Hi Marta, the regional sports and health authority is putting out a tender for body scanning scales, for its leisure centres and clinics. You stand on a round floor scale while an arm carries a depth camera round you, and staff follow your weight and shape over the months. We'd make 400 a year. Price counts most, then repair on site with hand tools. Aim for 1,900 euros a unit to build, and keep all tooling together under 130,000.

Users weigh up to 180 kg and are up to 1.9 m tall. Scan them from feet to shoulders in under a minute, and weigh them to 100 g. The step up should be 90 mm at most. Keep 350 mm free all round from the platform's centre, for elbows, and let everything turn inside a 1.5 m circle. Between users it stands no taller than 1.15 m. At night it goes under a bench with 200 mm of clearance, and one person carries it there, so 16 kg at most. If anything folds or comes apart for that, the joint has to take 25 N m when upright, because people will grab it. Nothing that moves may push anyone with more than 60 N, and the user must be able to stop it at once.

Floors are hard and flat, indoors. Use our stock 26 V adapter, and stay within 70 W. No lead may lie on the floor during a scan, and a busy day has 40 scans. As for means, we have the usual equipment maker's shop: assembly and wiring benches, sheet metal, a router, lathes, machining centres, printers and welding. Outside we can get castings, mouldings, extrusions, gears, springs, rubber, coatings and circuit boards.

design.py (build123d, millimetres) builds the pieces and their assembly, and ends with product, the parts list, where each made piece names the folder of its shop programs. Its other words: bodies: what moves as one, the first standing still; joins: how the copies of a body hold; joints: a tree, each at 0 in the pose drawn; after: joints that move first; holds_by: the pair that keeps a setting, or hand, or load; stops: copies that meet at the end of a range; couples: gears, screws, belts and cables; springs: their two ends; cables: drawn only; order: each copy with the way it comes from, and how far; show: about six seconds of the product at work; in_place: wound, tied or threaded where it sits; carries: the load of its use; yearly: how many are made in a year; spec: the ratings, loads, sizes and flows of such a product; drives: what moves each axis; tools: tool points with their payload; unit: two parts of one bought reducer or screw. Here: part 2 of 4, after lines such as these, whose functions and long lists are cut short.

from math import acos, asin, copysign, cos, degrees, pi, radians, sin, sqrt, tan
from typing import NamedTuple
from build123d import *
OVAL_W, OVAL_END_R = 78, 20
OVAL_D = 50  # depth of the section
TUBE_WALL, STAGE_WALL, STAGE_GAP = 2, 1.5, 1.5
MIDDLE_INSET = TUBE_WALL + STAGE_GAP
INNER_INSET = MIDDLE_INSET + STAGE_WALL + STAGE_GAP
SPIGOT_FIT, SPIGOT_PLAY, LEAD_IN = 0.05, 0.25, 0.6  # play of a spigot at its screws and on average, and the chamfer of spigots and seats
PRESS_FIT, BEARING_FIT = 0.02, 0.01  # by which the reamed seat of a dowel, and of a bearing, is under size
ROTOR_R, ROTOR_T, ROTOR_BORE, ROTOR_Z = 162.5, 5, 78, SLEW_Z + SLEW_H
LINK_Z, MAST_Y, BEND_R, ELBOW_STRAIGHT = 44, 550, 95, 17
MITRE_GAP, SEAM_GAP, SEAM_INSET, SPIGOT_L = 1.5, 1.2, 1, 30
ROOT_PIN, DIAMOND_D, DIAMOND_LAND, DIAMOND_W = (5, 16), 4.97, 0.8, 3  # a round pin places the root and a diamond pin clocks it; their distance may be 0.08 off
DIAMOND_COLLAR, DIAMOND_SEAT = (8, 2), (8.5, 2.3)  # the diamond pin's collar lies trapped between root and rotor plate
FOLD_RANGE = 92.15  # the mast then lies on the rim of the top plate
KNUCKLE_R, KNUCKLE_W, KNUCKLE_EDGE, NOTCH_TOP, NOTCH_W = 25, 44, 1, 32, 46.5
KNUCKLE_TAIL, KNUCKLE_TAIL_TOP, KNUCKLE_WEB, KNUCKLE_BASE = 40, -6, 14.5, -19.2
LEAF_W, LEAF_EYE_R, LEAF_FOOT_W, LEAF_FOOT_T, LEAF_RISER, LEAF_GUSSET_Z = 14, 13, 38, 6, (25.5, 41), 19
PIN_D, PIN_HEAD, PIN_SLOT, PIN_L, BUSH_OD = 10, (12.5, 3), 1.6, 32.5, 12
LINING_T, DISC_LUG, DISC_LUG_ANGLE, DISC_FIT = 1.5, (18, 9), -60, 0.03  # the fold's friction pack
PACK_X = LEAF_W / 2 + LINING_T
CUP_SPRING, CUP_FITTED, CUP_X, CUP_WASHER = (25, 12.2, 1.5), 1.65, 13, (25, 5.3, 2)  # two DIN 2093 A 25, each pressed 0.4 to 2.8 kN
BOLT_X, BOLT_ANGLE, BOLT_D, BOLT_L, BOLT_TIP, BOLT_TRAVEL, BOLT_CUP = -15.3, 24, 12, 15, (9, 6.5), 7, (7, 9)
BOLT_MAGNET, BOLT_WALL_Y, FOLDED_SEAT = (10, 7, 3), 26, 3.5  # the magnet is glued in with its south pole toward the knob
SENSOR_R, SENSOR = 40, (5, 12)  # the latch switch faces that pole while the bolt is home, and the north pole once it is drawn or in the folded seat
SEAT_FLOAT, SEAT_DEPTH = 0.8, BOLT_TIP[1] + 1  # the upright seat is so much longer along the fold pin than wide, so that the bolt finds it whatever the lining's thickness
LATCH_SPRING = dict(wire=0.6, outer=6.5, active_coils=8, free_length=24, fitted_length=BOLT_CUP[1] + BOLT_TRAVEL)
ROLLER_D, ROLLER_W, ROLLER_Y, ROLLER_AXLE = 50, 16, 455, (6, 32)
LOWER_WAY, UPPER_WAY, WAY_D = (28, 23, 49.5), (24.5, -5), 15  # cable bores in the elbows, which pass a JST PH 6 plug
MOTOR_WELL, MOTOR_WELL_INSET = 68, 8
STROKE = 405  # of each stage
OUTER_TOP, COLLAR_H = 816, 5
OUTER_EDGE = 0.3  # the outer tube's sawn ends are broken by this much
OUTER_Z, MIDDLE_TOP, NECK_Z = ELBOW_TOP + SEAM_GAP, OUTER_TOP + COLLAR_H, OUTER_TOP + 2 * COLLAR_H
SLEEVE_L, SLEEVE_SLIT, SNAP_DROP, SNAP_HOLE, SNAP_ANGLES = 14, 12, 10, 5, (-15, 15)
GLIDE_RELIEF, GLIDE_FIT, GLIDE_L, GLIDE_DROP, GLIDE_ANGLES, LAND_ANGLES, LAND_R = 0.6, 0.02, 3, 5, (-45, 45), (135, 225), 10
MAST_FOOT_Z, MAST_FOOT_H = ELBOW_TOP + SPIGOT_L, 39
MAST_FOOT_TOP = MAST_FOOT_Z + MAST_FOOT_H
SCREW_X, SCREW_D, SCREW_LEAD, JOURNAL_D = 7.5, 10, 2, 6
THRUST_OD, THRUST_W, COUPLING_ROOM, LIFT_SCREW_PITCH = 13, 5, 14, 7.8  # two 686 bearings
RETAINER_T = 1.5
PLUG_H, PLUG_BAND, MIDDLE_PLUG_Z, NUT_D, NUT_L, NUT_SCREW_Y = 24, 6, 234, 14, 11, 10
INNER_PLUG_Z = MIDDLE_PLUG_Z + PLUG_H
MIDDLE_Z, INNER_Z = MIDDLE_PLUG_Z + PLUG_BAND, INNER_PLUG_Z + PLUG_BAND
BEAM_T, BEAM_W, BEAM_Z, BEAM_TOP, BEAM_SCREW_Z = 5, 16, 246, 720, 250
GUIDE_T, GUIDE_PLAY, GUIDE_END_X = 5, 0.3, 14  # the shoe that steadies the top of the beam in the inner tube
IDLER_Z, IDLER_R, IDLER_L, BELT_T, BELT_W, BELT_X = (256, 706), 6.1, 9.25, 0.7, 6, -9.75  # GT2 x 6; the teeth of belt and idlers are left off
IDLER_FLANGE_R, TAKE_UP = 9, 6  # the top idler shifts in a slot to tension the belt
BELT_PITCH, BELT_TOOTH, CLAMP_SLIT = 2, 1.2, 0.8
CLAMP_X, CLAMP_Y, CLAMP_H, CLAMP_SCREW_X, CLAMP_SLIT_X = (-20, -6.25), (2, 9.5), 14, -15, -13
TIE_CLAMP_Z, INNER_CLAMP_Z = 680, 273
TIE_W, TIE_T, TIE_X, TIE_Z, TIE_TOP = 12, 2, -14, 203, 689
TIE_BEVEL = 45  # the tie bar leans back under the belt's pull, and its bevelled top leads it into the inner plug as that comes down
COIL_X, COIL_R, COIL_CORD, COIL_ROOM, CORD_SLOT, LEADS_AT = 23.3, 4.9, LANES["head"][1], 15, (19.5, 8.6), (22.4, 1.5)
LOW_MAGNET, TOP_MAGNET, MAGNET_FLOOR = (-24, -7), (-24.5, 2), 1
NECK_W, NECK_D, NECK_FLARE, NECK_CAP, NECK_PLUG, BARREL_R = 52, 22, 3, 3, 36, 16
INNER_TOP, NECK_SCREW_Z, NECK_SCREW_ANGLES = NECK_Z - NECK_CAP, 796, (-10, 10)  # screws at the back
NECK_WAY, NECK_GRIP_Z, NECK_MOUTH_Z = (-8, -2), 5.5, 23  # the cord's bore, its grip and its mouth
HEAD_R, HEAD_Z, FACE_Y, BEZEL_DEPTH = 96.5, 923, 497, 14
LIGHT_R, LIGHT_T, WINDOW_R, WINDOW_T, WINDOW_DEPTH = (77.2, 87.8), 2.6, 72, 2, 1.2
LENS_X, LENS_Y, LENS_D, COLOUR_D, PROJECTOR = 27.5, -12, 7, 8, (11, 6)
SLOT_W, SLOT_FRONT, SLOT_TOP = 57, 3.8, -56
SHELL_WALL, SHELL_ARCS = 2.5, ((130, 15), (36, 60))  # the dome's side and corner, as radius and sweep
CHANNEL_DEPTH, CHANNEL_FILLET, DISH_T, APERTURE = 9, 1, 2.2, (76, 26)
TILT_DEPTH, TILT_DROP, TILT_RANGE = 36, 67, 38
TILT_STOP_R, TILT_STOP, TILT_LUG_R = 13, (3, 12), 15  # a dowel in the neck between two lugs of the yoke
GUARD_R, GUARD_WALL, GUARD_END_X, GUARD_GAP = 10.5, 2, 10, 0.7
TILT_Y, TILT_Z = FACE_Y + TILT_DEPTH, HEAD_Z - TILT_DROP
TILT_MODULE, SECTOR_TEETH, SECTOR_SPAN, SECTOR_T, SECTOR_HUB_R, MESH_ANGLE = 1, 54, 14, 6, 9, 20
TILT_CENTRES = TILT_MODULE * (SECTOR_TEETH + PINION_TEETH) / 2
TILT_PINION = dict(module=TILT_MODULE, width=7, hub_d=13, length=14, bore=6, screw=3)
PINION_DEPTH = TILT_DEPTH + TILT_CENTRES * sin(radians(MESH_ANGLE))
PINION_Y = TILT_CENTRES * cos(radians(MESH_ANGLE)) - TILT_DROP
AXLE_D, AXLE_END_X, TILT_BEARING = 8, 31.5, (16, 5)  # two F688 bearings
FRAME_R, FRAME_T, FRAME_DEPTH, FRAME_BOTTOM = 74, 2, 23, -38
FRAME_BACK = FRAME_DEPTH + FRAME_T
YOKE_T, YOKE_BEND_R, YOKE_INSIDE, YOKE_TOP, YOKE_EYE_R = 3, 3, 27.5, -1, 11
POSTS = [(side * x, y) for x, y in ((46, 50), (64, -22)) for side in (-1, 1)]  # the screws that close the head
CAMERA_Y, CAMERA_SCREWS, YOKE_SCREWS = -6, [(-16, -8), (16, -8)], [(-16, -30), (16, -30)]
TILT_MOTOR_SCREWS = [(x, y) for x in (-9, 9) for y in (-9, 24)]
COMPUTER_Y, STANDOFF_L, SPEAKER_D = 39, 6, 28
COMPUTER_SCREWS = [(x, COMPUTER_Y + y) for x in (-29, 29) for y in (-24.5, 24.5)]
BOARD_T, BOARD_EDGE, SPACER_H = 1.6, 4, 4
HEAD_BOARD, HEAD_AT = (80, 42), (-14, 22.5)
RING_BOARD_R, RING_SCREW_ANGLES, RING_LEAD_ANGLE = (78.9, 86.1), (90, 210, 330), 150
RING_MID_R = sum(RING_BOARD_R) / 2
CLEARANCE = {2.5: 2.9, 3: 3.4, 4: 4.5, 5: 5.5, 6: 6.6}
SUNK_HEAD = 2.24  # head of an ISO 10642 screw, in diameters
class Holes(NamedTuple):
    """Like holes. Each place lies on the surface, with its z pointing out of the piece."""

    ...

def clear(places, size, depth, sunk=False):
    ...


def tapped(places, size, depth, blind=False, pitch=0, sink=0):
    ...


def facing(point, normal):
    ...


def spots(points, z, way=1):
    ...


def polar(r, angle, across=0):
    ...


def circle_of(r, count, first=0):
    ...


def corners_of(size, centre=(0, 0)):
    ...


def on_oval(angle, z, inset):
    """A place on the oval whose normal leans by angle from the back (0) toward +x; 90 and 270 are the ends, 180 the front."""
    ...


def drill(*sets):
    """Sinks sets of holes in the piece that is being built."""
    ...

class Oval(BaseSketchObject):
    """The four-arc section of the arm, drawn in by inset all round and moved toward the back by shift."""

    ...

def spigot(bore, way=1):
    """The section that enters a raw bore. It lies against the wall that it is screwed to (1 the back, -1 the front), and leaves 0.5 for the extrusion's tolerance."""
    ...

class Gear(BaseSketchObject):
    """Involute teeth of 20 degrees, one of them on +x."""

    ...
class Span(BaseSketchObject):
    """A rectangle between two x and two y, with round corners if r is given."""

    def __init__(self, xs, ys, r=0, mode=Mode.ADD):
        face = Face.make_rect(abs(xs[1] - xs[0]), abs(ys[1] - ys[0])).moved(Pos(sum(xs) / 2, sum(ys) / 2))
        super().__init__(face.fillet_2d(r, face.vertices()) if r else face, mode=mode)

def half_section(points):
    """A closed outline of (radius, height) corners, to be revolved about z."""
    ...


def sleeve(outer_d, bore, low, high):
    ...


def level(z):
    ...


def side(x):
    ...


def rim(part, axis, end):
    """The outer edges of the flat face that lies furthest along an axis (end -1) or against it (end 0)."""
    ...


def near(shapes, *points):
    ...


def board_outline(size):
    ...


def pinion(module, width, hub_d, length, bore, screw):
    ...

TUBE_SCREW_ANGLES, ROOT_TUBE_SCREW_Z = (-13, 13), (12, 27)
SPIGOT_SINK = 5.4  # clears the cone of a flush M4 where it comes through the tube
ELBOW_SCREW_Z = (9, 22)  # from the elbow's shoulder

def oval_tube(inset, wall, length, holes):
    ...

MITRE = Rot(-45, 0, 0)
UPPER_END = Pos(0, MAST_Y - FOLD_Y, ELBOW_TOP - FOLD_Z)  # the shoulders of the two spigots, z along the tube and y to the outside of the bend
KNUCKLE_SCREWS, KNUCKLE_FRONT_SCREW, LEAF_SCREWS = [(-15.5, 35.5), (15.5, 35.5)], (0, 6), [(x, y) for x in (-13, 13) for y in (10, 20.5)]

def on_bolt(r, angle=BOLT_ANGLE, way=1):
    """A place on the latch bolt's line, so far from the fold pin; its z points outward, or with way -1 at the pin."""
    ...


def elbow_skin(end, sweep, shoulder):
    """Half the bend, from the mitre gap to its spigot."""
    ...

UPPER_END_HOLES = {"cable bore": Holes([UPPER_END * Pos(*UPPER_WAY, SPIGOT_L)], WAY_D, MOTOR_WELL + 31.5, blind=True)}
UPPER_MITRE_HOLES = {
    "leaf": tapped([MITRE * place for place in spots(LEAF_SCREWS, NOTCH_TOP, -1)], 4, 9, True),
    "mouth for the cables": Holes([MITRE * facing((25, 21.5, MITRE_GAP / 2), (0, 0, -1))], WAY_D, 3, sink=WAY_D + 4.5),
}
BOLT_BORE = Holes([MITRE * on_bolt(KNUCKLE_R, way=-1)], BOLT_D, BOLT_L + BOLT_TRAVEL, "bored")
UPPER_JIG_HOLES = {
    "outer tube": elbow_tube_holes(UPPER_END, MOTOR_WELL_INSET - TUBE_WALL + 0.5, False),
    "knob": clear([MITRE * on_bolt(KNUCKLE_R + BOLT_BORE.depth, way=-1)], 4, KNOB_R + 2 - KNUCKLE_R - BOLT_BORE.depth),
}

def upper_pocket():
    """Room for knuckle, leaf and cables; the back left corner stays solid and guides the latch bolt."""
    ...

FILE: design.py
def make_upper_elbow():
    with BuildPart() as elbow:
        add(elbow_skin(UPPER_END, -45, SEAM_GAP))
        extrude(upper_pocket(), NOTCH_TOP, dir=Plane(MITRE).z_dir, mode=Mode.SUBTRACT)
        with BuildSketch(Plane(UPPER_END).offset(SPIGOT_L)):  # well of the lift motor
            Oval(MOTOR_WELL_INSET)
        extrude(amount=-MOTOR_WELL, mode=Mode.SUBTRACT)
        drill(*UPPER_END_HOLES.values(), *UPPER_MITRE_HOLES.values(), BOLT_BORE, *UPPER_JIG_HOLES.values())
    return elbow.part.fix()


KNUCKLE_LEFT_HOLES = {"fold pin": Holes([facing((-PACK_X - 1, 0, 0), (-1, 0, 0))], PIN_D, PACK_X + 1 + KNUCKLE_W / 2, "reamed")}
KNUCKLE_RIGHT_HOLES = {"disc springs": Holes([facing((KNUCKLE_W / 2, 0, 0), (1, 0, 0))], CUP_SPRING[0] + 0.5, KNUCKLE_W / 2 - CUP_X, "flat", True)}
KNUCKLE_TOP_HOLES = {
    "seat of the front screw": Holes(spots([KNUCKLE_FRONT_SCREW], KNUCKLE_BASE + 2), 10, 2, "flat", True),
    "front screw": clear(spots([KNUCKLE_FRONT_SCREW], KNUCKLE_BASE), 5, KNUCKLE_R + KNUCKLE_BASE),
}
KNUCKLE_JIG_HOLES = {
    "elbow": clear(spots(KNUCKLE_SCREWS, -KNUCKLE_R, -1), 5, KNUCKLE_R + KNUCKLE_TAIL_TOP),
    "folded seat": Holes([on_bolt(KNUCKLE_R, BOLT_ANGLE + FOLD_RANGE)], BOLT_TIP[0] + 0.5, FOLDED_SEAT, blind=True),
}


def knuckle_outline():
    with BuildSketch(side(-KNUCKLE_W / 2)) as outline:
        Circle(KNUCKLE_R)
        Span((0, KNUCKLE_TAIL), (-KNUCKLE_R, KNUCKLE_TAIL_TOP))
        fillet(near(outline.vertices(), (KNUCKLE_R - 1, KNUCKLE_TAIL_TOP)), 6.1)
    return outline.sketch


def knuckle_slot():
    """The leaf's room. Its right wall is one face of the friction pack; its left one stands back behind the friction disc."""
    with BuildSketch(Plane.XZ.offset(KNUCKLE_WEB)) as slot:
        Span((-PACK_X - 0.4, PACK_X), (KNUCKLE_BASE, 1.5 * KNUCKLE_R), 6.2)
    return slot.sketch


def upright_seat():
    """A short slot that holds the bolt in the direction of the fold only."""
    with BuildSketch(Plane(origin=on_bolt(KNUCKLE_R).position, x_dir=(1, 0, 0), z_dir=(0, *polar(1, BOLT_ANGLE)))) as seat:
        SlotCenterToCenter(SEAT_FLOAT, BOLT_TIP[0])
    return seat.sketch


def disc_outline(play=0):
    """The friction disc, with the lug that keeps it from turning; with play, its room in the knuckle."""
    with BuildSketch(side(-KNUCKLE_W / 2)) as outline:
        Circle(LEAF_EYE_R + play)
        with Locations(Rot(0, 0, DISC_LUG_ANGLE)):
            Span((0, DISC_LUG[0] + play), (-DISC_LUG[1] / 2 - play, DISC_LUG[1] / 2 + play), 3.2 + play)
        fillet(near(outline.vertices(), *[polar(LEAF_EYE_R - 1, DISC_LUG_ANGLE, way * DISC_LUG[1] / 2) for way in (-1, 1)]), 3.2 - play)
    return outline.sketch


def make_knuckle():
    with BuildPart() as knuckle:
        extrude(knuckle_outline(), KNUCKLE_W, dir=(1, 0, 0))
        chamfer(rim(knuckle, Axis.X, 0) + rim(knuckle, Axis.X, -1), KNUCKLE_EDGE)
        extrude(knuckle_slot(), -KNUCKLE_WEB - KNUCKLE_TAIL, mode=Mode.SUBTRACT)
        extrude(disc_outline(DISC_FIT), DISC_T, dir=(1, 0, 0), mode=Mode.SUBTRACT)
        extrude(upright_seat(), SEAT_DEPTH, dir=(0, *polar(-1, BOLT_ANGLE)), mode=Mode.SUBTRACT)
        drill(*KNUCKLE_LEFT_HOLES.values(), *KNUCKLE_RIGHT_HOLES.values(), *KNUCKLE_TOP_HOLES.values(), *KNUCKLE_JIG_HOLES.values())
    return knuckle.part


DISC_T, PIN_SEAT_X = KNUCKLE_W / 2 - PACK_X, -KNUCKLE_W / 2 + PIN_HEAD[1] + 0.5
DISC_HOLES = {
    "pin": Holes([facing((-KNUCKLE_W / 2, 0, 0), (-1, 0, 0))], PIN_D, DISC_T, "reamed"),
    "pin's head": Holes([facing((-KNUCKLE_W / 2, 0, 0), (-1, 0, 0))], PIN_HEAD[0] + 0.5, PIN_SEAT_X + KNUCKLE_W / 2, "flat", True, PIN_HEAD[0] + 1.3),
}


def make_friction_disc():
    with BuildPart() as disc:
        extrude(disc_outline(), DISC_T, dir=(1, 0, 0))
        chamfer(rim(disc, Axis.X, -1), 0.3)
        drill(*DISC_HOLES.values())
    return disc.part


LEAF_FOOT = ((4, LEAF_RISER[0]), (NOTCH_TOP - LEAF_FOOT_T, NOTCH_TOP))
LEAF_SIDE_HOLES = {
    "bush": Holes([facing((LEAF_W / 2, 0, 0), (1, 0, 0))], BUSH_OD, LEAF_W, "reamed", sink=BUSH_OD + 0.6),
    "latch switch": Holes([facing((LEAF_W / 2, *polar(SENSOR_R, BOLT_ANGLE)), (1, 0, 0))], SENSOR[0] + 0.1, LEAF_W),
}
LEAF_JIG_HOLES = {"elbow": clear(spots(LEAF_SCREWS, LEAF_FOOT[1][0], -1), 4, LEAF_FOOT_T, True)}


def leaf_outline():
    """Eye, arm, riser and gusseted foot: a gooseneck that reaches round the knuckle's closed front."""
    (front, back), throat = LEAF_RISER, [(LEAF_RISER[0], LEAF_GUSSET_Z), (LEAF_RISER[0], LEAF_EYE_R)]
    with BuildSketch() as outline:
        with BuildLine():
            ThreePointArc((0, LEAF_EYE_R), (-LEAF_EYE_R, 0), (0, -LEAF_EYE_R))
            Polyline((0, -LEAF_EYE_R), (front, -LEAF_EYE_R), (back, 0), (back, NOTCH_TOP), (LEAF_FOOT[0][0], NOTCH_TOP), (LEAF_FOOT[0][0], LEAF_FOOT[1][0]), *throat, (0, LEAF_EYE_R))
        make_face()
        fillet(near(outline.vertices(), *throat), 3.2)
    return outline.sketch


def make_leaf():
    with BuildPart() as leaf:
        extrude(Plane.YZ * leaf_outline(), LEAF_W / 2, both=True)
        with BuildSketch(Plane.YZ):
            Span(*LEAF_FOOT)
        extrude(amount=LEAF_FOOT_W / 2, both=True)
        drill(*LEAF_SIDE_HOLES.values(), *LEAF_JIG_HOLES.values())
    return leaf.part


PIN_R = PIN_D / 2 - 0.02
PIN_PROFILE = [(PIN_R - LEAD_IN, PIN_L), (PIN_R, PIN_L - LEAD_IN), (PIN_R, 0), (PIN_HEAD[0] / 2, 0), (PIN_HEAD[0] / 2, -PIN_HEAD[1])]
PIN_HOLES = {"fold screw": tapped(spots([(0, 0)], PIN_L), 5, 14, True)}


def make_fold_pin():
    """It slides in to its head, and a screw in its other end draws the friction pack together."""
    with BuildPart() as pin:
        revolve(half_section([(0, PIN_L), *PIN_PROFILE, (0, -PIN_HEAD[1])]), Axis.Z)
        with BuildSketch(level(-PIN_HEAD[1])):  # a blade holds it here
            Rectangle(2 * PIN_HEAD[0], PIN_SLOT)
        extrude(amount=PIN_SLOT, mode=Mode.SUBTRACT)
        drill(*PIN_HOLES.values())
    return pin.part


BOLT_R, BOLT_TIP_R = BOLT_D / 2 - 0.03, BOLT_TIP[0] / 2 - 0.05
BOLT_PROFILE = [(BOLT_TIP_R - LEAD_IN, -BOLT_TIP[1]), (BOLT_TIP_R, LEAD_IN - BOLT_TIP[1]), (BOLT_TIP_R, 0), (BOLT_R, 0), (BOLT_R, BOLT_L - 0.4), (BOLT_R - 0.4, BOLT_L)]
BOLT_HOLES = {
    "magnet": Holes(spots([(0, 0)], BOLT_L), BOLT_MAGNET[0] + 0.1, BOLT_MAGNET[2] + 0.2, "flat", True),
    "spring": Holes(spots([(0, 0)], BOLT_L), *BOLT_CUP, "flat", True),
    "knob": tapped(spots([(0, 0)], BOLT_L - BOLT_CUP[1]), 4, 8, True),
}


def make_latch_bolt():
    """It rides on the knuckle's rim and drops into a seat at each end of the fold; only the upright one lets it go home."""
    with BuildPart() as bolt:
        revolve(half_section([(0, -BOLT_TIP[1]), *BOLT_PROFILE, (0, BOLT_L)]), Axis.Z)
        drill(*BOLT_HOLES.values())
    return bolt.part


def make_latch_spring():
    with BuildPart() as spring:
        revolve(sleeve(LATCH_SPRING["outer"], LATCH_SPRING["outer"] - 2 * LATCH_SPRING["wire"], 0, LATCH_SPRING["fitted_length"]), Axis.Z)
    return spring.part


# ================================================================ the mast; its pieces have their origin on the mast's centre line
MAST_FOOT_SCREW_Z = (MAST_FOOT_Z + 8, MAST_FOOT_Z + 22)
MIDDLE_SCREW_ANGLES, INNER_SCREW_ANGLES, PLUG_SCREW_Z = (163, 197), (171, 189), 13
OUTER_L, MIDDLE_L, INNER_L = OUTER_TOP - OUTER_Z, MIDDLE_TOP - MIDDLE_Z, INNER_TOP - INNER_Z


def sunk_in_stage(places):
    return Holes(places, 2.7, STAGE_WALL + 0.5, sink=SUNK_HEAD * 2.5)


def top_holes(inset, wall, low, length):
    return {
        "glides": tapped([on_oval(a, length - GLIDE_DROP, inset) for a in GLIDE_ANGLES], 3, wall + 0.5),
        "collar snaps": Holes([on_oval(a, length - SNAP_DROP, inset) for a in SNAP_ANGLES], SNAP_HOLE, wall + 0.5),
        "way to the neck's screws": Holes([on_oval(a, NECK_SCREW_Z - low, inset) for a in NECK_SCREW_ANGLES], 6.5, wall + 0.5),
    }


OUTER_HOLES = {
    "elbow and foot": clear([on_oval(a, z - SEAM_GAP, 0) for a in TUBE_SCREW_ANGLES for z in ELBOW_SCREW_Z] + [on_oval(0, z - OUTER_Z, 0) for z in MAST_FOOT_SCREW_Z], 4, TUBE_WALL + 0.5, True),
    **top_holes(0, TUBE_WALL, OUTER_Z, OUTER_L),
}
MIDDLE_HOLES = {
    "plug": sunk_in_stage([on_oval(a, PLUG_SCREW_Z - PLUG_BAND, MIDDLE_INSET) for a in MIDDLE_SCREW_ANGLES]),
    **top_holes(MIDDLE_INSET, STAGE_WALL, MIDDLE_Z, MIDDLE_L),
}
INNER_HOLES = {
    "plug": sunk_in_stage([on_oval(a, PLUG_SCREW_Z - PLUG_BAND, INNER_INSET) for a in INNER_SCREW_ANGLES]),
    "neck": sunk_in_stage([on_oval(a, NECK_SCREW_Z - INNER_Z, INNER_INSET) for a in NECK_SCREW_ANGLES]),
}


def make_outer_tube():
    with BuildPart() as tube:
        add(oval_tube(0, TUBE_WALL, OUTER_L, OUTER_HOLES))
        chamfer(rim(tube, Axis.Z, 0) + rim(tube, Axis.Z, -1), OUTER_EDGE)
    return tube.part


def make_middle_tube():
    return oval_tube(MIDDLE_INSET, STAGE_WALL, MIDDLE_L, MIDDLE_HOLES)


def make_inner_tube():
    return oval_tube(INNER_INSET, STAGE_WALL, INNER_L, INNER_HOLES)


def collar(inset, wall, taper):
    """Cap and sleeve in a tube's mouth. The sleeve is slit to follow the bore; its back springs in to let two barbs pass, and the glide screws then pin it."""
    skin, stage = inset + wall + 0.05, inset + wall + STAGE_GAP
    with BuildSketch(level(COLLAR_H)) as bore:
        Oval(stage - GLIDE_RELIEF)
        with Locations(*[on_oval(a, 0, stage).position for a in LAND_ANGLES]):
            Circle(LAND_R / 2, mode=Mode.SUBTRACT)
        Oval(stage - GLIDE_FIT)
    with BuildPart() as ring:
        for z, draw_in in ((0, 0), (COLLAR_H * 0.5, taper * 0.25), (COLLAR_H, taper)):
            with BuildSketch(level(z)):
                Oval(inset + draw_in)
        loft()
        with BuildSketch():
            Oval(skin)
        extrude(amount=-SLEEVE_L)
        chamfer(rim(ring, Axis.Z, 0), 0.3)
        with BuildSketch():
            Rectangle(OVAL_W, SLEEVE_SLIT)
        extrude(amount=-SLEEVE_L, mode=Mode.SUBTRACT)
        extrude(bore.sketch, COLLAR_H + SLEEVE_L, dir=(0, 0, -1), mode=Mode.SUBTRACT)
        drill(clear([on_oval(a, -GLIDE_DROP, skin) for a in GLIDE_ANGLES], 3, STAGE_GAP))
        for angle in SNAP_ANGLES:
            tab = on_oval(angle, -SNAP_DROP, skin)
            out = Plane(tab).z_dir
            with BuildSketch(Plane(origin=tab.position, x_dir=out, z_dir=out.cross(Vector(0, 0, 1)))):
                Polygon((-0.5, -1.8), (0, -1.8), (0.7, 1), (0.7, 1.8), (-0.5, 1.8), align=None)
            extrude(amount=1.5, both=True)
    return ring.part


def make_outer_collar():
    return collar(0, TUBE_WALL, 2.1)


def make_middle_collar():
    return collar(MIDDLE_INSET, STAGE_WALL, 1.2)


LIFT_MOTOR_SCREWS = [(SCREW_X + k * LIFT_SCREW_PITCH, k * LIFT_SCREW_PITCH) for k in (-1, 1)]
RETAINER_SCREWS = [(SCREW_X + k * LIFT_SCREW_PITCH, -k * LIFT_SCREW_PITCH) for k in (-1, 1)]
TIE_FOOT_SCREW_Z, COUPLING_SCREW_Z, MOTOR_WEB = (208, 219), (9, 21), 4
TIE_RECESS = ((TIE_X - TIE_W / 2 - 3.5, TIE_X + TIE_W / 2 + 3.5), (CLAMP_Y[1], OVAL_D))
GRIP_FLAT = ((21.5, OVAL_W / 2), (12, OVAL_D / 2))  # the cord grip's hole starts square on this flat
MAST_FOOT_TOP_HOLES = {
    "bearings": Holes(spots([(SCREW_X, 0)], MAST_FOOT_H), THRUST_OD, 2 * THRUST_W, "bored", sink=THRUST_OD + 0.8),
    "journal": Holes(spots([(SCREW_X, 0)], MAST_FOOT_H), 11, MAST_FOOT_H),
    "motor screws": clear(spots(LIFT_MOTOR_SCREWS, MAST_FOOT_H), 3, MAST_FOOT_H),
    "motor screw heads": Holes(spots(LIFT_MOTOR_SCREWS, MAST_FOOT_H), 6, MAST_FOOT_H - MOTOR_WEB, "flat", True),
    "retainer": tapped(spots(RETAINER_SCREWS, MAST_FOOT_H), 3, 7, True),
    "lightening": Holes(spots([(-14, -9)], MAST_FOOT_H), 15, MAST_FOOT_H),
}
MAST_FOOT_UNDER_HOLES = {"coupling": Holes(spots([(SCREW_X, 0)], 0, -1), COUPLING_ROOM, MAST_FOOT_H - 2 * THRUST_W - 2, "flat", True, COUPLING_ROOM + 0.8)}
MAST_FOOT_JIG_HOLES = {
    "outer tube": tapped([on_oval(0, z - MAST_FOOT_Z, TUBE_WALL + SPIGOT_FIT) for z in MAST_FOOT_SCREW_Z], 4, 8, True, sink=SPIGOT_SINK),
    "tie bar": tapped([facing((TIE_X, CLAMP_Y[1], z - MAST_FOOT_Z), (0, 1, 0)) for z in TIE_FOOT_SCREW_Z], 3, 7, True),
    "cord grip": tapped([facing((COIL_X + COIL_R, GRIP_FLAT[1][0], MAST_FOOT_H / 2), (0, 1, 0))], 4, 6),
    "key to the coupling": Holes([facing((SCREW_X, -OVAL_D / 2 + TUBE_WALL, z), (0, -1, 0)) for z in COUPLING_SCREW_Z], 4, OVAL_D / 2 - TUBE_WALL - 5),
}


def cord_slot():
    """Open to the side, so that the cord is laid in with its plugs on; the grip presses it against the front wall."""
    start, width = CORD_SLOT
    with BuildSketch() as slot:
        Span((start, OVAL_W / 2 + width), (-COIL_CORD / 2, width - COIL_CORD / 2), 4.2)
    return slot.sketch


def make_mast_foot():
    with BuildPart() as foot:
        extrude(spigot(TUBE_WALL), MAST_FOOT_H, dir=(0, 0, 1))
        chamfer(rim(foot, Axis.Z, -1), LEAD_IN)
        with BuildSketch(level(MAST_FOOT_H)):
            Span(*TIE_RECESS, 3.2)
        extrude(amount=TIE_Z - MAST_FOOT_TOP, mode=Mode.SUBTRACT)
        extrude(cord_slot(), MAST_FOOT_H, dir=(0, 0, 1), mode=Mode.SUBTRACT)
        with BuildSketch():
            Span(*GRIP_FLAT, 4.2)
        extrude(amount=MAST_FOOT_H, mode=Mode.SUBTRACT)
        drill(*MAST_FOOT_TOP_HOLES.values(), *MAST_FOOT_UNDER_HOLES.values(), *MAST_FOOT_JIG_HOLES.values())
    return foot.part


def retainer_outline():
    with BuildSketch() as outline:
        with Locations((SCREW_X, 0)):
            Circle(8.5)
            SlotCenterToCenter(2 * sqrt(2) * LIFT_SCREW_PITCH, 8, rotation=-45)
            Circle(5.3, mode=Mode.SUBTRACT)
        with Locations(*RETAINER_SCREWS):
            Circle(CLEARANCE[3] / 2, mode=Mode.SUBTRACT)
    return outline.sketch


def make_bearing_retainer():
    with BuildPart() as retainer:
        extrude(retainer_outline(), RETAINER_T)
    return retainer.part


CLAMP_SCREW_Z = (-3.5, 3.5)
TIE_HOLES = {
    "foot": clear([facing((0, TIE_T / 2, z - TIE_Z), (0, 1, 0)) for z in TIE_FOOT_SCREW_Z], 3, TIE_T),
    "belt clamp": clear([facing((CLAMP_SCREW_X - TIE_X, TIE_T / 2, TIE_CLAMP_Z + z - TIE_Z), (0, 1, 0)) for z in CLAMP_SCREW_Z], 2.5, TIE_T, True),
}


def make_tie_bar():
    with BuildPart() as bar:
        with BuildSketch():
            Rectangle(TIE_W, TIE_T)
        extrude(amount=TIE_TOP - TIE_Z + TIE_T)
        split(bisect_by=level(TIE_TOP - TIE_Z).rotated((-TIE_BEVEL, 0, 0)), keep=Keep.BOTTOM)
        drill(*TIE_HOLES.values())
    return bar.part


CLAMP_SLIT_Y = IDLER_R + BELT_T - CLAMP_SLIT
CLAMP_HOLES = {
    "teeth": Holes([facing((CLAMP_X[1], CLAMP_SLIT_Y, k * BELT_PITCH), (1, 0, 0)) for k in range(-3, 4)], BELT_TOOTH, CLAMP_X[1] - CLAMP_SLIT_X, blind=True),
    "screws": tapped([facing((CLAMP_SCREW_X, CLAMP_Y[1], z), (0, 1, 0)) for z in CLAMP_SCREW_Z], 2.5, CLAMP_Y[1] - CLAMP_Y[0]),
}


def make_belt_clamp():
    """The belt's back slides into the slit from the side, and seven of its teeth into the half holes."""
    with BuildPart() as clamp:
        with BuildSketch():
            Span(CLAMP_X, CLAMP_Y)
            Span((CLAMP_SLIT_X, 0), (CLAMP_SLIT_Y, CLAMP_SLIT_Y + CLAMP_SLIT), mode=Mode.SUBTRACT)
        extrude(amount=CLAMP_H / 2, both=True)
        drill(*CLAMP_HOLES.values())
    return clamp.part


BEAM_STOP = (-CLAMP_Y[0], INNER_CLAMP_Z + CLAMP_H / 2 + STROKE + 2.75)  # the screw head that ends the inner stage's travel, clear of the belt's teeth
BEAM_CORNER, GUIDE_SCREWS = 2.2, [(-BEAM_T / 2, y) for y in (-4, 4)]
BEAM_HOLES = {
    "low idler and stop": tapped([facing((-BEAM_T, y, z - BEAM_Z), (-1, 0, 0)) for y, z in ((0, IDLER_Z[0]), BEAM_STOP)], 3, BEAM_T),
    "plug": tapped([facing((-BEAM_T / 2, BEAM_W / 2, BEAM_SCREW_Z - BEAM_Z), (0, 1, 0))], 2.5, BEAM_W),
    "guide": tapped(spots(GUIDE_SCREWS, BEAM_TOP - BEAM_Z), 2.5, 6.5, True),
}


def take_up_slot():
    with BuildSketch(side(0)) as slot:
        with Locations((0, IDLER_Z[1] - BEAM_Z)):
            SlotCenterToCenter(TAKE_UP, CLEARANCE[3], rotation=90)
    return slot.sketch


def make_belt_beam():
    with BuildPart() as beam:
        with BuildSketch():
            Span((-BEAM_T, 0), (-BEAM_W / 2, BEAM_W / 2), BEAM_CORNER)
        extrude(amount=BEAM_TOP - BEAM_Z)
        extrude(take_up_slot(), BEAM_T, dir=(-1, 0, 0), mode=Mode.SUBTRACT)
        drill(*BEAM_HOLES.values())
    return beam.part


def guide_outline():
    """The inner tube's bore, less the end where the coiled cord passes."""
    with BuildSketch() as outline:
        Oval(INNER_INSET + STAGE_WALL + GUIDE_PLAY)
        Span((GUIDE_END_X, OVAL_W), (-OVAL_D, OVAL_D), mode=Mode.SUBTRACT)
        fillet(outline.vertices().group_by(Axis.X)[-1], 2)
    return outline.sketch


GUIDE_HOLES = {"beam": clear(spots(GUIDE_SCREWS, GUIDE_T), 2.5, GUIDE_T)}


def make_beam_guide():
    with BuildPart() as guide:
        extrude(guide_outline(), GUIDE_T)
        drill(*GUIDE_HOLES.values())
    return guide.part


def plug_glides(inset, depth, blind):
    return tapped([on_oval(a, PLUG_BAND / 2, inset - STAGE_GAP + GLIDE_RELIEF) for a in GLIDE_ANGLES], 3, depth, blind)


NUT_SCREWS = [(SCREW_X, y) for y in (-NUT_SCREW_Y, NUT_SCREW_Y)]
TIE_SLOT = ((TIE_X - TIE_W / 2 - 1.5, TIE_X + TIE_W / 2 + 1.5), (5.5, CLAMP_Y[1] + TIE_T + 0.5))
BEAM_POCKET = ((-18, 0.05), (-BEAM_W / 2 - 0.05, BEAM_W / 2 + 0.05))
IDLER_POCKET = ((-18, 1.5 - BEAM_T), (-IDLER_FLANGE_R - 0.6, IDLER_FLANGE_R + 0.6))
BEAM_SCREW_Y, CLAMP_SCREW_Y = 14, 12
MIDDLE_PLUG_TOP_HOLES = {
    "lead screw": Holes(spots([(SCREW_X, 0)], PLUG_H), SCREW_D + 1, PLUG_H),
    "coiled cord": Holes(spots([(COIL_X, 0)], PLUG_H), COIL_ROOM, PLUG_H),
    "low magnet": Holes(spots([LOW_MAGNET], PLUG_H), 5.8, PLUG_H - MAGNET_FLOOR, "flat", True),
    "top magnet": Holes(spots([TOP_MAGNET], PLUG_H), 5.8, 3, "flat", True),
}
MIDDLE_PLUG_UNDER_HOLES = {
    "nut": Holes(spots([(SCREW_X, 0)], 0, -1), NUT_D + 0.1, NUT_L, "flat", True, NUT_D + 0.7),
    "nut screws": tapped(spots(NUT_SCREWS, 0, -1), 3, 9, True),
}
BEAM_SCREWS = [facing((-BEAM_T / 2, way * OVAL_D * 0.4, BEAM_SCREW_Z - MIDDLE_PLUG_Z), (0, way, 0)) for way in (-1, 1)]
MIDDLE_PLUG_SIDE_HOLES = {
    "middle tube": tapped([on_oval(a, PLUG_SCREW_Z, MIDDLE_INSET + STAGE_WALL + SPIGOT_FIT) for a in MIDDLE_SCREW_ANGLES], 2.5, 7.5, True),
    "beam": clear(BEAM_SCREWS, 2.5, OVAL_D * 0.4 - BEAM_W / 2 + 0.5),
    "beam screw heads": Holes(BEAM_SCREWS, 5.2, OVAL_D * 0.4 - BEAM_SCREW_Y, "flat", True),
    "glides": plug_glides(MIDDLE_INSET, 4, True),
}


def plug_band(inset):
    """The band under a stage's tube, with the two lands that glide in the tube around it."""
    bore = inset - STAGE_GAP
    with BuildSketch() as band:
        Oval(bore + GLIDE_RELIEF)
        with Locations(*[on_oval(a, 0, bore + GLIDE_FIT + LAND_R).position for a in LAND_ANGLES]):
            Circle(LAND_R)
    return band.sketch


def stage_plug(inset):
    with BuildPart() as plug:
        extrude(plug_band(inset), PLUG_BAND, dir=(0, 0, 1))
        extrude(spigot(inset + STAGE_WALL, -1), PLUG_H, dir=(0, 0, 1))
        chamfer(rim(plug, Axis.Z, -1) + rim(plug, Axis.Z, 0), LEAD_IN)
    return plug.part


def beam_pocket():
    with BuildSketch(level(PLUG_H)) as pocket:
        Span(*BEAM_POCKET, 2.1)
        Span(*IDLER_POCKET, 2.1)
    return pocket.sketch


def make_middle_plug():
    with BuildPart() as plug:
        add(stage_plug(MIDDLE_INSET))
        extrude(beam_pocket(), INNER_PLUG_Z - BEAM_Z, dir=(0, 0, -1), mode=Mode.SUBTRACT)
        with BuildSketch():
            Span(*TIE_SLOT, 2.6)
        extrude(amount=PLUG_H, mode=Mode.SUBTRACT)
        drill(*MIDDLE_PLUG_TOP_HOLES.values(), *MIDDLE_PLUG_UNDER_HOLES.values(), *MIDDLE_PLUG_SIDE_HOLES.values())
    return plug.part


INNER_CLAMP_SCREWS = [facing((CLAMP_SCREW_X, -16, INNER_CLAMP_Z + z - INNER_PLUG_Z), (0, -1, 0)) for z in CLAMP_SCREW_Z]
INNER_PLUG_SIDE_HOLES = {
    "inner tube": tapped([on_oval(a, PLUG_SCREW_Z, INNER_INSET + STAGE_WALL + SPIGOT_FIT) for a in INNER_SCREW_ANGLES], 2.5, 9),
    "belt clamp": clear(INNER_CLAMP_SCREWS, 2.5, 16 - CLAMP_Y[1] + 0.5),
    "clamp screw heads": Holes(INNER_CLAMP_SCREWS, 5.2, 16 - CLAMP_SCREW_Y, "flat", True),
    "glides": plug_glides(INNER_INSET, 9.5, False),
}


def inner_window():
    """Beam, belt, tie bar, lead screw and cord all pass through the inner plug."""
    with BuildSketch() as window:
        Span((-23.5, COIL_X), (-CLAMP_Y[1], CLAMP_Y[1]), 3.2)
        Span((-23.5, TIE_SLOT[0][1] + 2), (0, TIE_SLOT[1][1]), 3.2)
        with Locations((COIL_X, 0)):
            Circle(COIL_ROOM / 2)
    return window.sketch


def inner_reliefs():
    """Where the window would leave only a skin of the spigot."""
    with BuildSketch() as reliefs:
        Span((-25, -11), (0, OVAL_D), 3.2)
        Span((COIL_X - 2, OVAL_W), (-OVAL_D, OVAL_D))
    return reliefs.sketch

def make_inner_plug():
    with BuildPart() as plug:
        add(stage_plug(INNER_INSET))
        extrude(inner_window(), PLUG_H, dir=(0, 0, 1), mode=Mode.SUBTRACT)
        chamfer(plug.faces().sort_by(Axis.Z)[0].inner_wires()[0].edges(), LEAD_IN)
        extrude(level(PLUG_BAND) * inner_reliefs(), PLUG_H, dir=(0, 0, 1), mode=Mode.SUBTRACT)
        drill(*INNER_PLUG_SIDE_HOLES.values())
    return plug.part


# The neck's origin is on top of its cap. The sector is drawn flat, its middle on +x; SECTOR_PLACE stands it on the neck's side.
PIVOT = (TILT_Y - MAST_Y, TILT_Z - NECK_Z)
SECTOR_PLACE = side(NECK_W / 2 - SECTOR_T).location * Pos(*PIVOT) * Rot(0, 0, 90 - MESH_ANGLE)
SECTOR_SCREWS = [polar(11, a) for a in (-32, 32)]
SECTOR_TIP_R, SECTOR_HALF = TILT_MODULE * (SECTOR_TEETH / 2 + 1), SECTOR_SPAN * 180 / SECTOR_TEETH
NECK_HOLLOW_INSET, NECK_ROOT_R = 13, 5.2
NECK_SIDE_HOLES = {
    "axle": Holes([facing((-NECK_W / 2, *PIVOT), (-1, 0, 0))], AXLE_D, NECK_W, "reamed", sink=AXLE_D + 0.8),
    "tilt stop": Holes([facing((-NECK_W / 2, PIVOT[0] - TILT_STOP_R, PIVOT[1]), (-1, 0, 0))], TILT_STOP[0] - PRESS_FIT, TILT_STOP[1] - 3, "reamed", True),
    "sector": tapped([SECTOR_PLACE * place for place in spots(SECTOR_SCREWS, 0)], 3, 8, True),
}
NECK_BACK_HOLES = {"mouth of the cord's bore": Holes([facing((NECK_WAY[0], NECK_D / 2, NECK_MOUTH_Z), (0, 1, 0))], WAY_D + 1, NECK_D / 2 - NECK_WAY[1], "flat", True)}
NECK_JIG_HOLES = {
    "cord": Holes(spots([NECK_WAY], -NECK_CAP - 2, -1), WAY_D, PIVOT[1] + BARREL_R + NECK_CAP + 2),
    "cord grip": tapped([facing((NECK_WAY[0], NECK_D / 2 + 0.5, NECK_GRIP_Z), (0, 1, 0))], 4, NECK_D / 2 - NECK_WAY[1]),
    "inner tube": tapped([on_oval(a, NECK_SCREW_Z - NECK_Z, INNER_INSET + STAGE_WALL + SPIGOT_FIT) for a in NECK_SCREW_ANGLES], 2.5, 5.5),
    "axle's set screw": tapped([facing((0, PIVOT[0] - BARREL_R, PIVOT[1]), (0, -1, 0))], 4, BARREL_R - 2),
}


def sector_fan(play=0):
    """The sector's blank: a hub, and a fan that ends in the middle of a tooth gap at each side."""
    root = SECTOR_TIP_R - 3 * TILT_MODULE
    with BuildSketch() as fan:
        with BuildLine():
            ThreePointArc(polar(SECTOR_TIP_R, -SECTOR_HALF), (SECTOR_TIP_R, 0), polar(SECTOR_TIP_R, SECTOR_HALF))
            for way in (-1, 1):
                Polyline(polar(SECTOR_TIP_R, way * SECTOR_HALF), polar(root, way * SECTOR_HALF), polar(SECTOR_HUB_R, way * 116))
            ThreePointArc(polar(SECTOR_HUB_R, -116), (-SECTOR_HUB_R, 0), polar(SECTOR_HUB_R, 116))
        make_face()
        if play:
            offset(amount=play)
    return fan.sketch


def neck_side_outline():
    """The neck seen along the axle: the stem rises from the cap and leans forward into the barrel."""
    half, (y, z) = NECK_D / 2, PIVOT
    back = Vector(half, NECK_ROOT_R) - Vector(y, z)
    touch = Vector(y, z) + Vector(polar(BARREL_R, degrees(asin(back.Y / back.length) + acos(BARREL_R / back.length))))
    throat = (-half, z - sqrt(BARREL_R**2 - (y + half) ** 2))
    with BuildSketch() as outline:
        with BuildLine():
            Polyline(throat, (-half, 0), (-OVAL_D / 2, 0), (-OVAL_D / 2, -NECK_CAP), (OVAL_D / 2, -NECK_CAP), (OVAL_D / 2, 0), (half, 0), (half, NECK_ROOT_R + 0.5), touch)
            ThreePointArc(touch, (y - BARREL_R, z), throat)
        make_face()
        fillet(near(outline.vertices(), throat, (-half, 0), (half, 0)), NECK_ROOT_R)
    return outline.sketch


def make_neck():
    with BuildPart() as neck:
        extrude(Plane.YZ * neck_side_outline(), OVAL_W / 2, both=True)
        with BuildSketch(Plane.XZ):  # flanks, flared at the cap
            for way in (-1, 1):
                Span((way * NECK_W / 2, way * OVAL_W), (0, 2 * PIVOT[1]), NECK_FLARE)
        extrude(amount=OVAL_D, both=True, mode=Mode.SUBTRACT)
        with BuildSketch(level(-NECK_CAP)):  # the cap is flush with the inner tube
            Rectangle(2 * OVAL_W, 2 * OVAL_D)
            Oval(INNER_INSET, mode=Mode.SUBTRACT)
        extrude(amount=NECK_CAP + NECK_ROOT_R, mode=Mode.SUBTRACT)
        extrude(level(-NECK_CAP) * spigot(INNER_INSET + STAGE_WALL), NECK_PLUG - NECK_CAP, dir=(0, 0, -1))
        chamfer(rim(neck, Axis.Z, 0), LEAD_IN)
        with BuildSketch(level(-NECK_PLUG)):
            Oval(NECK_HOLLOW_INSET)
        extrude(amount=NECK_PLUG - NECK_CAP - 2, mode=Mode.SUBTRACT)
        extrude(SECTOR_PLACE * sector_fan(0.3), SECTOR_T, dir=(1, 0, 0), mode=Mode.SUBTRACT)
        drill(*NECK_SIDE_HOLES.values(), *NECK_BACK_HOLES.values(), *NECK_JIG_HOLES.values())
    return neck.part


SECTOR_HOLES = {"axle": Holes(spots([(0, 0)], SECTOR_T), AXLE_D, SECTOR_T, "reamed", sink=AXLE_D + 0.6), "neck": clear(spots(SECTOR_SCREWS, SECTOR_T), 3, SECTOR_T, True)}


def make_tilt_sector():
    with BuildPart() as sector:
        with BuildSketch():
            with Locations(Rot(0, 0, 180 / SECTOR_TEETH)):
                Gear(TILT_MODULE, SECTOR_TEETH)
            add(sector_fan(), mode=Mode.INTERSECT)
        extrude(amount=SECTOR_T)
        drill(*SECTOR_HOLES.values())
    return sector.part


AXLE_R, AXLE_HEAD, AXLE_L, AXLE_GROOVE, AXLE_FLAT = AXLE_D / 2 - 0.01, (10.4, 1.5), 2 * AXLE_END_X + 2.5, (6, 0.75), (8, 0.6)  # groove for DIN 6799 6


def make_tilt_axle():
    head_r, head_l = AXLE_HEAD[0] / 2, AXLE_HEAD[1]
    with BuildPart() as axle:
        revolve(half_section([(0, -head_l), (head_r, -head_l), (head_r, 0), (AXLE_R, 0), (AXLE_R, AXLE_L - 0.5), (AXLE_R - 0.5, AXLE_L), (0, AXLE_L)]), Axis.Z)
        revolve(sleeve(AXLE_D + 1, AXLE_GROOVE[0], 2 * AXLE_END_X, 2 * AXLE_END_X + AXLE_GROOVE[1]), Axis.Z, mode=Mode.SUBTRACT)
        with BuildSketch(side(AXLE_FLAT[1] - AXLE_D / 2)):  # flat for the set screw
            with Locations((0, AXLE_END_X)):
                Rectangle(AXLE_D, AXLE_FLAT[0])
        extrude(amount=-AXLE_D, mode=Mode.SUBTRACT)
    return axle.part


# ================================================================ the head; its pieces have their origin in the middle of the face, y up and z forward
def deep(depth):
    return Plane.XY.offset(-depth)


def post(points, low, high, mode=Mode.ADD):
    """Drafted round posts or cored holes, each end given as (diameter, depth)."""
    with Locations(*[(x, y, -high[1]) for x, y in points]):
        Cone(high[0] / 2, low[0] / 2, high[1] - low[1], align=(Align.CENTER, Align.CENTER, Align.MIN), mode=mode)


DISH_DEPTH = WINDOW_DEPTH + WINDOW_T
DISH_BACK, CHANNEL_BACK = DISH_DEPTH + DISH_T, CHANNEL_DEPTH + 2
RING_BOARD_SCREWS, RING_LEAD_AT = [polar(RING_MID_R, a) for a in RING_SCREW_ANGLES], polar(RING_MID_R, RING_LEAD_ANGLE)


def bezel_slot():
    """The neck's slot runs through the rim."""
    with BuildPart() as slot:
        with BuildSketch(deep(SLOT_FRONT)):
            Span((-SLOT_W / 2, SLOT_W / 2), (-2 * HEAD_R, 0))
            Circle(LIGHT_R[1] + 2, mode=Mode.SUBTRACT)
        extrude(amount=-BEZEL_DEPTH, taper=-1)
    return slot.part


def bezel_rim():
    """The rounded rim in the half section, from the parting line to the face."""
    return Edge.make_tangent_arc((HEAD_R, -BEZEL_DEPTH), (-0.02, 1), (LIGHT_R[1] + 0.7, 0))


def make_bezel():
    inner, outer = LIGHT_R
    lip = HEAD_R - SHELL_WALL - 0.2
    front = [(0, DISH_DEPTH), (WINDOW_R + 0.1, DISH_DEPTH), (WINDOW_R + 0.2, WINDOW_DEPTH), (WINDOW_R + 1.6, 0), (inner - 0.1, 0), (inner, LIGHT_T),  # window recess and trim ring
             (inner + 0.7, LIGHT_T), (inner + 0.85, CHANNEL_DEPTH), (outer - 0.85, CHANNEL_DEPTH), (outer - 0.7, LIGHT_T), (outer, LIGHT_T), (outer + 0.1, 0), (outer + 0.7, 0)]  # channel of the light ring
    back = [(HEAD_R, BEZEL_DEPTH), (lip, BEZEL_DEPTH), (lip - 0.1, BEZEL_DEPTH + 2), (lip - 1.2, BEZEL_DEPTH + 2), (lip - 1.5, 7), (outer + 2.4, SLOT_FRONT), (outer + 1.6, SLOT_FRONT),
            (outer + 1.4, CHANNEL_BACK), (inner - 1.4, CHANNEL_BACK), (inner - 1.7, 2.4), (WINDOW_R + 2, 2.4), (WINDOW_R + 1.8, DISH_BACK), (0, DISH_BACK), front[0]]
    with BuildPart() as bezel:
        with BuildSketch(Plane.XZ) as wall:
            with BuildLine():
                for run in (front, back):
                    Polyline(*[(r, -depth) for r, depth in run])
                add(bezel_rim())
            make_face()
            fillet(near(wall.vertices(), (inner, -CHANNEL_DEPTH), (outer, -CHANNEL_DEPTH)), CHANNEL_FILLET)
            fillet(near(wall.vertices(), (inner - 1, -CHANNEL_BACK), (outer + 1, -CHANNEL_BACK)), CHANNEL_FILLET + CHANNEL_BACK - CHANNEL_DEPTH)
        revolve(axis=Axis.Z)
        add(bezel_slot(), mode=Mode.SUBTRACT)
        with BuildSketch(deep(DISH_DEPTH)):
            with Locations((0, CAMERA_Y)):
                RectangleRounded(APERTURE[0] + 1, APERTURE[1] + 1, 6)
        extrude(amount=-DISH_T, mode=Mode.SUBTRACT)
        post(POSTS, (7, DISH_BACK), (6.6, FRAME_DEPTH))
        post(POSTS, (2.6, DISH_BACK), (2.9, FRAME_DEPTH), Mode.SUBTRACT)
        post(RING_BOARD_SCREWS, (4.8, CHANNEL_BACK), (4.6, CHANNEL_BACK + 4))
        post(RING_BOARD_SCREWS, (1.8, CHANNEL_DEPTH), (1.65, CHANNEL_BACK + 4), Mode.SUBTRACT)
        post([RING_LEAD_AT], (6.2, CHANNEL_DEPTH), (6, CHANNEL_BACK), Mode.SUBTRACT)
    return bezel.part


def make_diffuser():
    inner, outer = LIGHT_R[0] + 0.1, LIGHT_R[1] - 0.1
    with BuildPart() as diffuser:
        with BuildSketch(Plane.XZ):
            with BuildLine():
                Polyline((inner + 0.05, -0.2), (inner, -LIGHT_T), (outer, -LIGHT_T), (outer - 0.05, -0.2))
                ThreePointArc((inner + 0.05, -0.2), ((inner + outer) / 2, 0.4), (outer - 0.05, -0.2))
            make_face()
        revolve(axis=Axis.Z)
    return diffuser.part


def optics(play):
    """Two infrared lenses, the projector between them and the colour lens above."""
    with BuildSketch() as eyes:
        with Locations((-LENS_X, LENS_Y), (LENS_X, LENS_Y)):
            Circle(LENS_D / 2 + play)
        Circle(COLOUR_D / 2 + play)
        with Locations((0, LENS_Y)):
            RectangleRounded(PROJECTOR[0] + 2 * play, PROJECTOR[1] + 2 * play, 1.5)
    return eyes.sketch


def window_outline():
    with BuildSketch() as outline:
        Circle(WINDOW_R - 0.1)
        add(optics(0.4), mode=Mode.SUBTRACT)
    return outline.sketch


def make_window():
    with BuildPart() as window:
        extrude(window_outline(), WINDOW_T)
    return window.part


BAFFLE_T = 3  # squeezed to the thickness of the bezel's dish


def baffle_outline():
    with BuildSketch() as outline:
        with Locations((0, CAMERA_Y)):
            RectangleRounded(*APERTURE, 6)
        add(optics(0.2), mode=Mode.SUBTRACT)
    return outline.sketch


def make_baffle():
    with BuildPart() as baffle:
        extrude(baffle_outline(), BAFFLE_T)
    return baffle.part


def ring_board_outline():
    with BuildSketch() as outline:
        Circle(RING_BOARD_R[1])
        Circle(RING_BOARD_R[0], mode=Mode.SUBTRACT)
        with Locations(*RING_BOARD_SCREWS):
            Circle(1.2, mode=Mode.SUBTRACT)
    return outline.sketch


def make_ring_board():
    with BuildPart() as board:
        extrude(ring_board_outline(), BOARD_T)
    return board.part


def dome_section(inset):
    """Half the section of the solid dome behind the bezel, drawn in by inset."""
    with BuildSketch(Plane.XZ) as outline:
        with BuildLine():
            start = point = Vector(HEAD_R - inset, -BEZEL_DEPTH)
            heading = Vector(polar(1, -91))
            for radius, sweep in SHELL_ARCS:
                arc = JernArc(point, heading, radius - inset, -sweep)
                point, heading = arc @ 1, arc % 1
            left = 89 - sum(sweep for _, sweep in SHELL_ARCS)
            apex = (0, point.Y - point.X * tan(radians(left / 2)))
            TangentArc(point, apex, tangent=heading)
            Polyline(apex, (0, -BEZEL_DEPTH), start)
        make_face()
    return outline.sketch


DOME_DEPTH, POST_FLOOR = 84, FRAME_BACK + SHELL_WALL  # a depth just clear of the dome, and the floor under the screws' heads
GRILLE = [(0, 0), *circle_of(5, 6), *circle_of(10, 12), *circle_of(30, 24), *circle_of(36, 24, 7.5)]  # sound and air


def screw_wells():
    with BuildPart() as wells:
        post(POSTS, (7.4, POST_FLOOR), (8.6, DOME_DEPTH))
    return wells.part


def shell_slot():
    with BuildPart() as slot:
        with BuildSketch(deep(DOME_DEPTH)):
            Span((-SLOT_W / 2 + 0.4, SLOT_W / 2 - 0.4), (-2 * HEAD_R, SLOT_TOP), 4)
        extrude(amount=DOME_DEPTH, taper=-0.6)
    return slot.part


def make_head_shell():
    with BuildPart() as inside:
        post(POSTS, (11, FRAME_BACK), (12.2, DOME_DEPTH))
        post([(0, 0)], (SPEAKER_D + 3.4, 72), (SPEAKER_D + 3.8, DOME_DEPTH))
        post([(0, 0)], (SPEAKER_D + 0.4, 72), (SPEAKER_D + 0.1, DOME_DEPTH), Mode.SUBTRACT)
        revolve(dome_section(SHELL_WALL / 2), Axis.Z, mode=Mode.INTERSECT)
    with BuildPart() as shell:
        revolve(dome_section(0), Axis.Z)
        revolve(dome_section(SHELL_WALL), Axis.Z, mode=Mode.SUBTRACT)
        add(inside.part)
        add(screw_wells(), mode=Mode.SUBTRACT)
        post(POSTS, (4, FRAME_BACK), (3.9, POST_FLOOR), Mode.SUBTRACT)
        add(shell_slot(), mode=Mode.SUBTRACT)
        with BuildSketch(deep(DOME_DEPTH)):
            with Locations(*GRILLE):
                Circle(1.25)
        extrude(amount=10, mode=Mode.SUBTRACT)
    return shell.part


HEAD_BOARD_SCREWS, FRAME_WAY = corners_of(HEAD_BOARD, HEAD_AT), (0, 52)


def frame_outline():
    with BuildSketch() as outline:
        Circle(FRAME_R)
        Span((-FRAME_R, FRAME_R), (-FRAME_R, FRAME_BOTTOM), mode=Mode.SUBTRACT)
        fillet(outline.vertices().group_by(Axis.Y)[0], 4)
        for points, d in ((POSTS, 3.9), (CAMERA_SCREWS, CLEARANCE[3]), (YOKE_SCREWS + COMPUTER_SCREWS + HEAD_BOARD_SCREWS, 4.2)):  # 4.2 takes clinch nuts and standoffs
            with Locations(*points):
                Circle(d / 2, mode=Mode.SUBTRACT)
        with Locations(FRAME_WAY):
            SlotOverall(30, 14, mode=Mode.SUBTRACT)
        with Locations((-56, 20), (56, 20)):
            SlotOverall(20, 12, rotation=90, mode=Mode.SUBTRACT)
    return outline.sketch


def make_head_frame():
    with BuildPart() as frame:
        extrude(frame_outline(), FRAME_T)
    return frame.part


YOKE_EAR_FROM = FRAME_BACK + YOKE_T + YOKE_BEND_R  # depth at which the ears leave their bends
YOKE_OUTSIDE, GUARD_SCREWS = YOKE_INSIDE + YOKE_T, [(x, y) for x, y in TILT_MOTOR_SCREWS if y > 0]
YOKE_HOLES = {
    "camera and frame": clear(spots(CAMERA_SCREWS + YOKE_SCREWS, -FRAME_BACK), 3, YOKE_T),
    "bearings": Holes([facing((YOKE_OUTSIDE, -TILT_DROP, -TILT_DEPTH), (1, 0, 0))], TILT_BEARING[0] - BEARING_FIT, 2 * YOKE_OUTSIDE, "reamed"),
    "gearmotor": clear([facing((YOKE_INSIDE, PINION_Y + y, x - PINION_DEPTH), (-1, 0, 0)) for x, y in TILT_MOTOR_SCREWS if y < 0], 3, YOKE_T, True),
    "gearmotor and guard": clear([facing((YOKE_INSIDE, PINION_Y + y, x - PINION_DEPTH), (-1, 0, 0)) for x, y in GUARD_SCREWS], 3, YOKE_T),
    "motor shaft": Holes([facing((YOKE_OUTSIDE, PINION_Y, -PINION_DEPTH), (1, 0, 0))], 10, YOKE_T),
}


def yoke_ear(way):
    """An ear, drawn as (depth, height); the right one carries the gearmotor, and the left one has the stop lugs and lets a driver through."""
    back = TILT_DEPTH + YOKE_EYE_R
    flanks = [polar(r, 180 + end * TILT_RANGE, end * TILT_STOP[0] / 2) for end, r in ((-1, 0), (-1, 2 * TILT_LUG_R), (1, 2 * TILT_LUG_R), (1, 0))]
    with BuildSketch() as ear:
        if way < 0:
            with Locations((TILT_DEPTH, -TILT_DROP)):
                Circle(TILT_LUG_R)
                Polygon(*flanks, align=None, mode=Mode.SUBTRACT)
        Span((YOKE_EAR_FROM, back), (-TILT_DROP, YOKE_TOP))
        with Locations((TILT_DEPTH, -TILT_DROP)):
            Circle(YOKE_EYE_R)
        if way > 0:
            Polygon((back, -TILT_DROP), (PINION_DEPTH + 16, PINION_Y - 15), (PINION_DEPTH + 16, YOKE_TOP), (back, YOKE_TOP), align=None)
        else:
            with Locations(*[(PINION_DEPTH - x, PINION_Y + y) for x, y in TILT_MOTOR_SCREWS if x > 0]):
                Circle(3.5, mode=Mode.SUBTRACT)
    return ear.sketch


def make_yoke():
    with BuildPart() as yoke:
        with BuildSketch(Plane.XZ.offset(-YOKE_TOP)):  # web and both bends
            Span((-YOKE_OUTSIDE, YOKE_OUTSIDE), (-FRAME_BACK, -60), YOKE_BEND_R + YOKE_T)
            Span((-YOKE_INSIDE, YOKE_INSIDE), (-FRAME_BACK - YOKE_T, -60), YOKE_BEND_R, mode=Mode.SUBTRACT)
            Span((-40, 40), (-YOKE_EAR_FROM, -70), mode=Mode.SUBTRACT)
        extrude(amount=YOKE_TOP - FRAME_BOTTOM)
        for way in (-1, 1):
            extrude(Plane(origin=(way * YOKE_INSIDE, 0, 0), x_dir=(0, 0, -1), z_dir=(1, 0, 0)) * yoke_ear(way), YOKE_T, dir=(way, 0, 0))
        drill(*YOKE_HOLES.values())
    return yoke.part


def make_gear_guard():
    """A cup over the tilt pinion, slit for the sector, with a tab under two of the gearmotor's screws. Its origin is on the yoke's ear, in the pinion's axis."""
    length, outer = YOKE_INSIDE - GUARD_END_X, GUARD_R + GUARD_WALL
    with BuildPart() as guard:
        with BuildSketch():
            Span((-outer - 0.5, outer + 0.5), (0, GUARD_SCREWS[0][1] + 4), 3)
        extrude(amount=GUARD_WALL)
        revolve(sleeve(2 * outer, 0, 0, length), Axis.Z)
        revolve(sleeve(2 * GUARD_R, 0, 0, length - GUARD_WALL), Axis.Z, mode=Mode.SUBTRACT)
        with BuildSketch():
            with Locations(polar(TILT_CENTRES, MESH_ANGLE - 90)):
                Circle(SECTOR_TIP_R + GUARD_GAP)
        extrude(amount=YOKE_INSIDE - NECK_W / 2 + SECTOR_T + GUARD_GAP, mode=Mode.SUBTRACT)
        drill(clear(spots(GUARD_SCREWS, GUARD_WALL), 3, GUARD_WALL))
    return guard.part


def make_tilt_pinion():
    return pinion(**TILT_PINION)


def make_head_board():
    with BuildPart() as board:
        extrude(board_outline(HEAD_BOARD), BOARD_T)
    return board.part


# ================================================================ bought parts, to their catalogue sizes
def turned(*points):
    with BuildPart() as part:
        revolve(half_section(points), Axis.Z)
    return part.part


def make_ring(outer_d, bore, height):
    """Spacers, standoffs, inner rings and the like, standing on z = 0."""
    return turned((bore / 2, 0), (outer_d / 2, 0), (outer_d / 2, height), (bore / 2, height))


def make_dowel(d, length):
    return turned((0, 0), (0.4 * d, 0), (d / 2, 0.1 * d), (d / 2, length - 0.1 * d), (0.4 * d, length), (0, length))


def make_diamond_pin():
    """Its shank is round, up to a collar; the end that stands in the rotor plate bears on two lands only, across the line to the round pin."""
    d, under_collar = ROOT_PIN[0], ROTOR_T + DIAMOND_SEAT[1] - DIAMOND_COLLAR[1]
    with BuildPart() as pin:
        add(make_dowel(*ROOT_PIN))
        with BuildSketch():
            Circle(d)
            with BuildSketch(mode=Mode.SUBTRACT):
                Circle(DIAMOND_D / 2)
                flank = [(d / 2, DIAMOND_LAND / 2), (0, DIAMOND_W / 2), (-d / 2, DIAMOND_LAND / 2)]
                Polygon(*flank, *[(-x, -y) for x, y in flank], align=None, mode=Mode.INTERSECT)
        extrude(amount=under_collar, mode=Mode.SUBTRACT)
        with BuildSketch(level(under_collar)):
            Circle(DIAMOND_COLLAR[0] / 2)
        extrude(amount=DIAMOND_COLLAR[1])
    return pin.part


def make_roller_axle():
    d, length = ROLLER_AXLE
    r = d / 2 - 0.005
    return turned((0, 0), (r - 0.8, 0), (r, 0.8), (r, length - 0.5), (r - 0.5, length), (2, length), (2, length - 6), (0, length - 6))


HEADS = {  # diameter and height
    "ISO4762": {3: (5.5, 3), 4: (7, 4), 5: (8.5, 5)},
    "ISO7380": {2.5: (4.7, 1.4), 3: (5.7, 1.65), 4: (7.6, 2.2), 5: (9.5, 2.75)},
    "ISO7045": {2.5: (5, 2.1)},
    "TAPPING": {2.2: (4.2, 1.8), 3.5: (6.6, 2.9)},
}
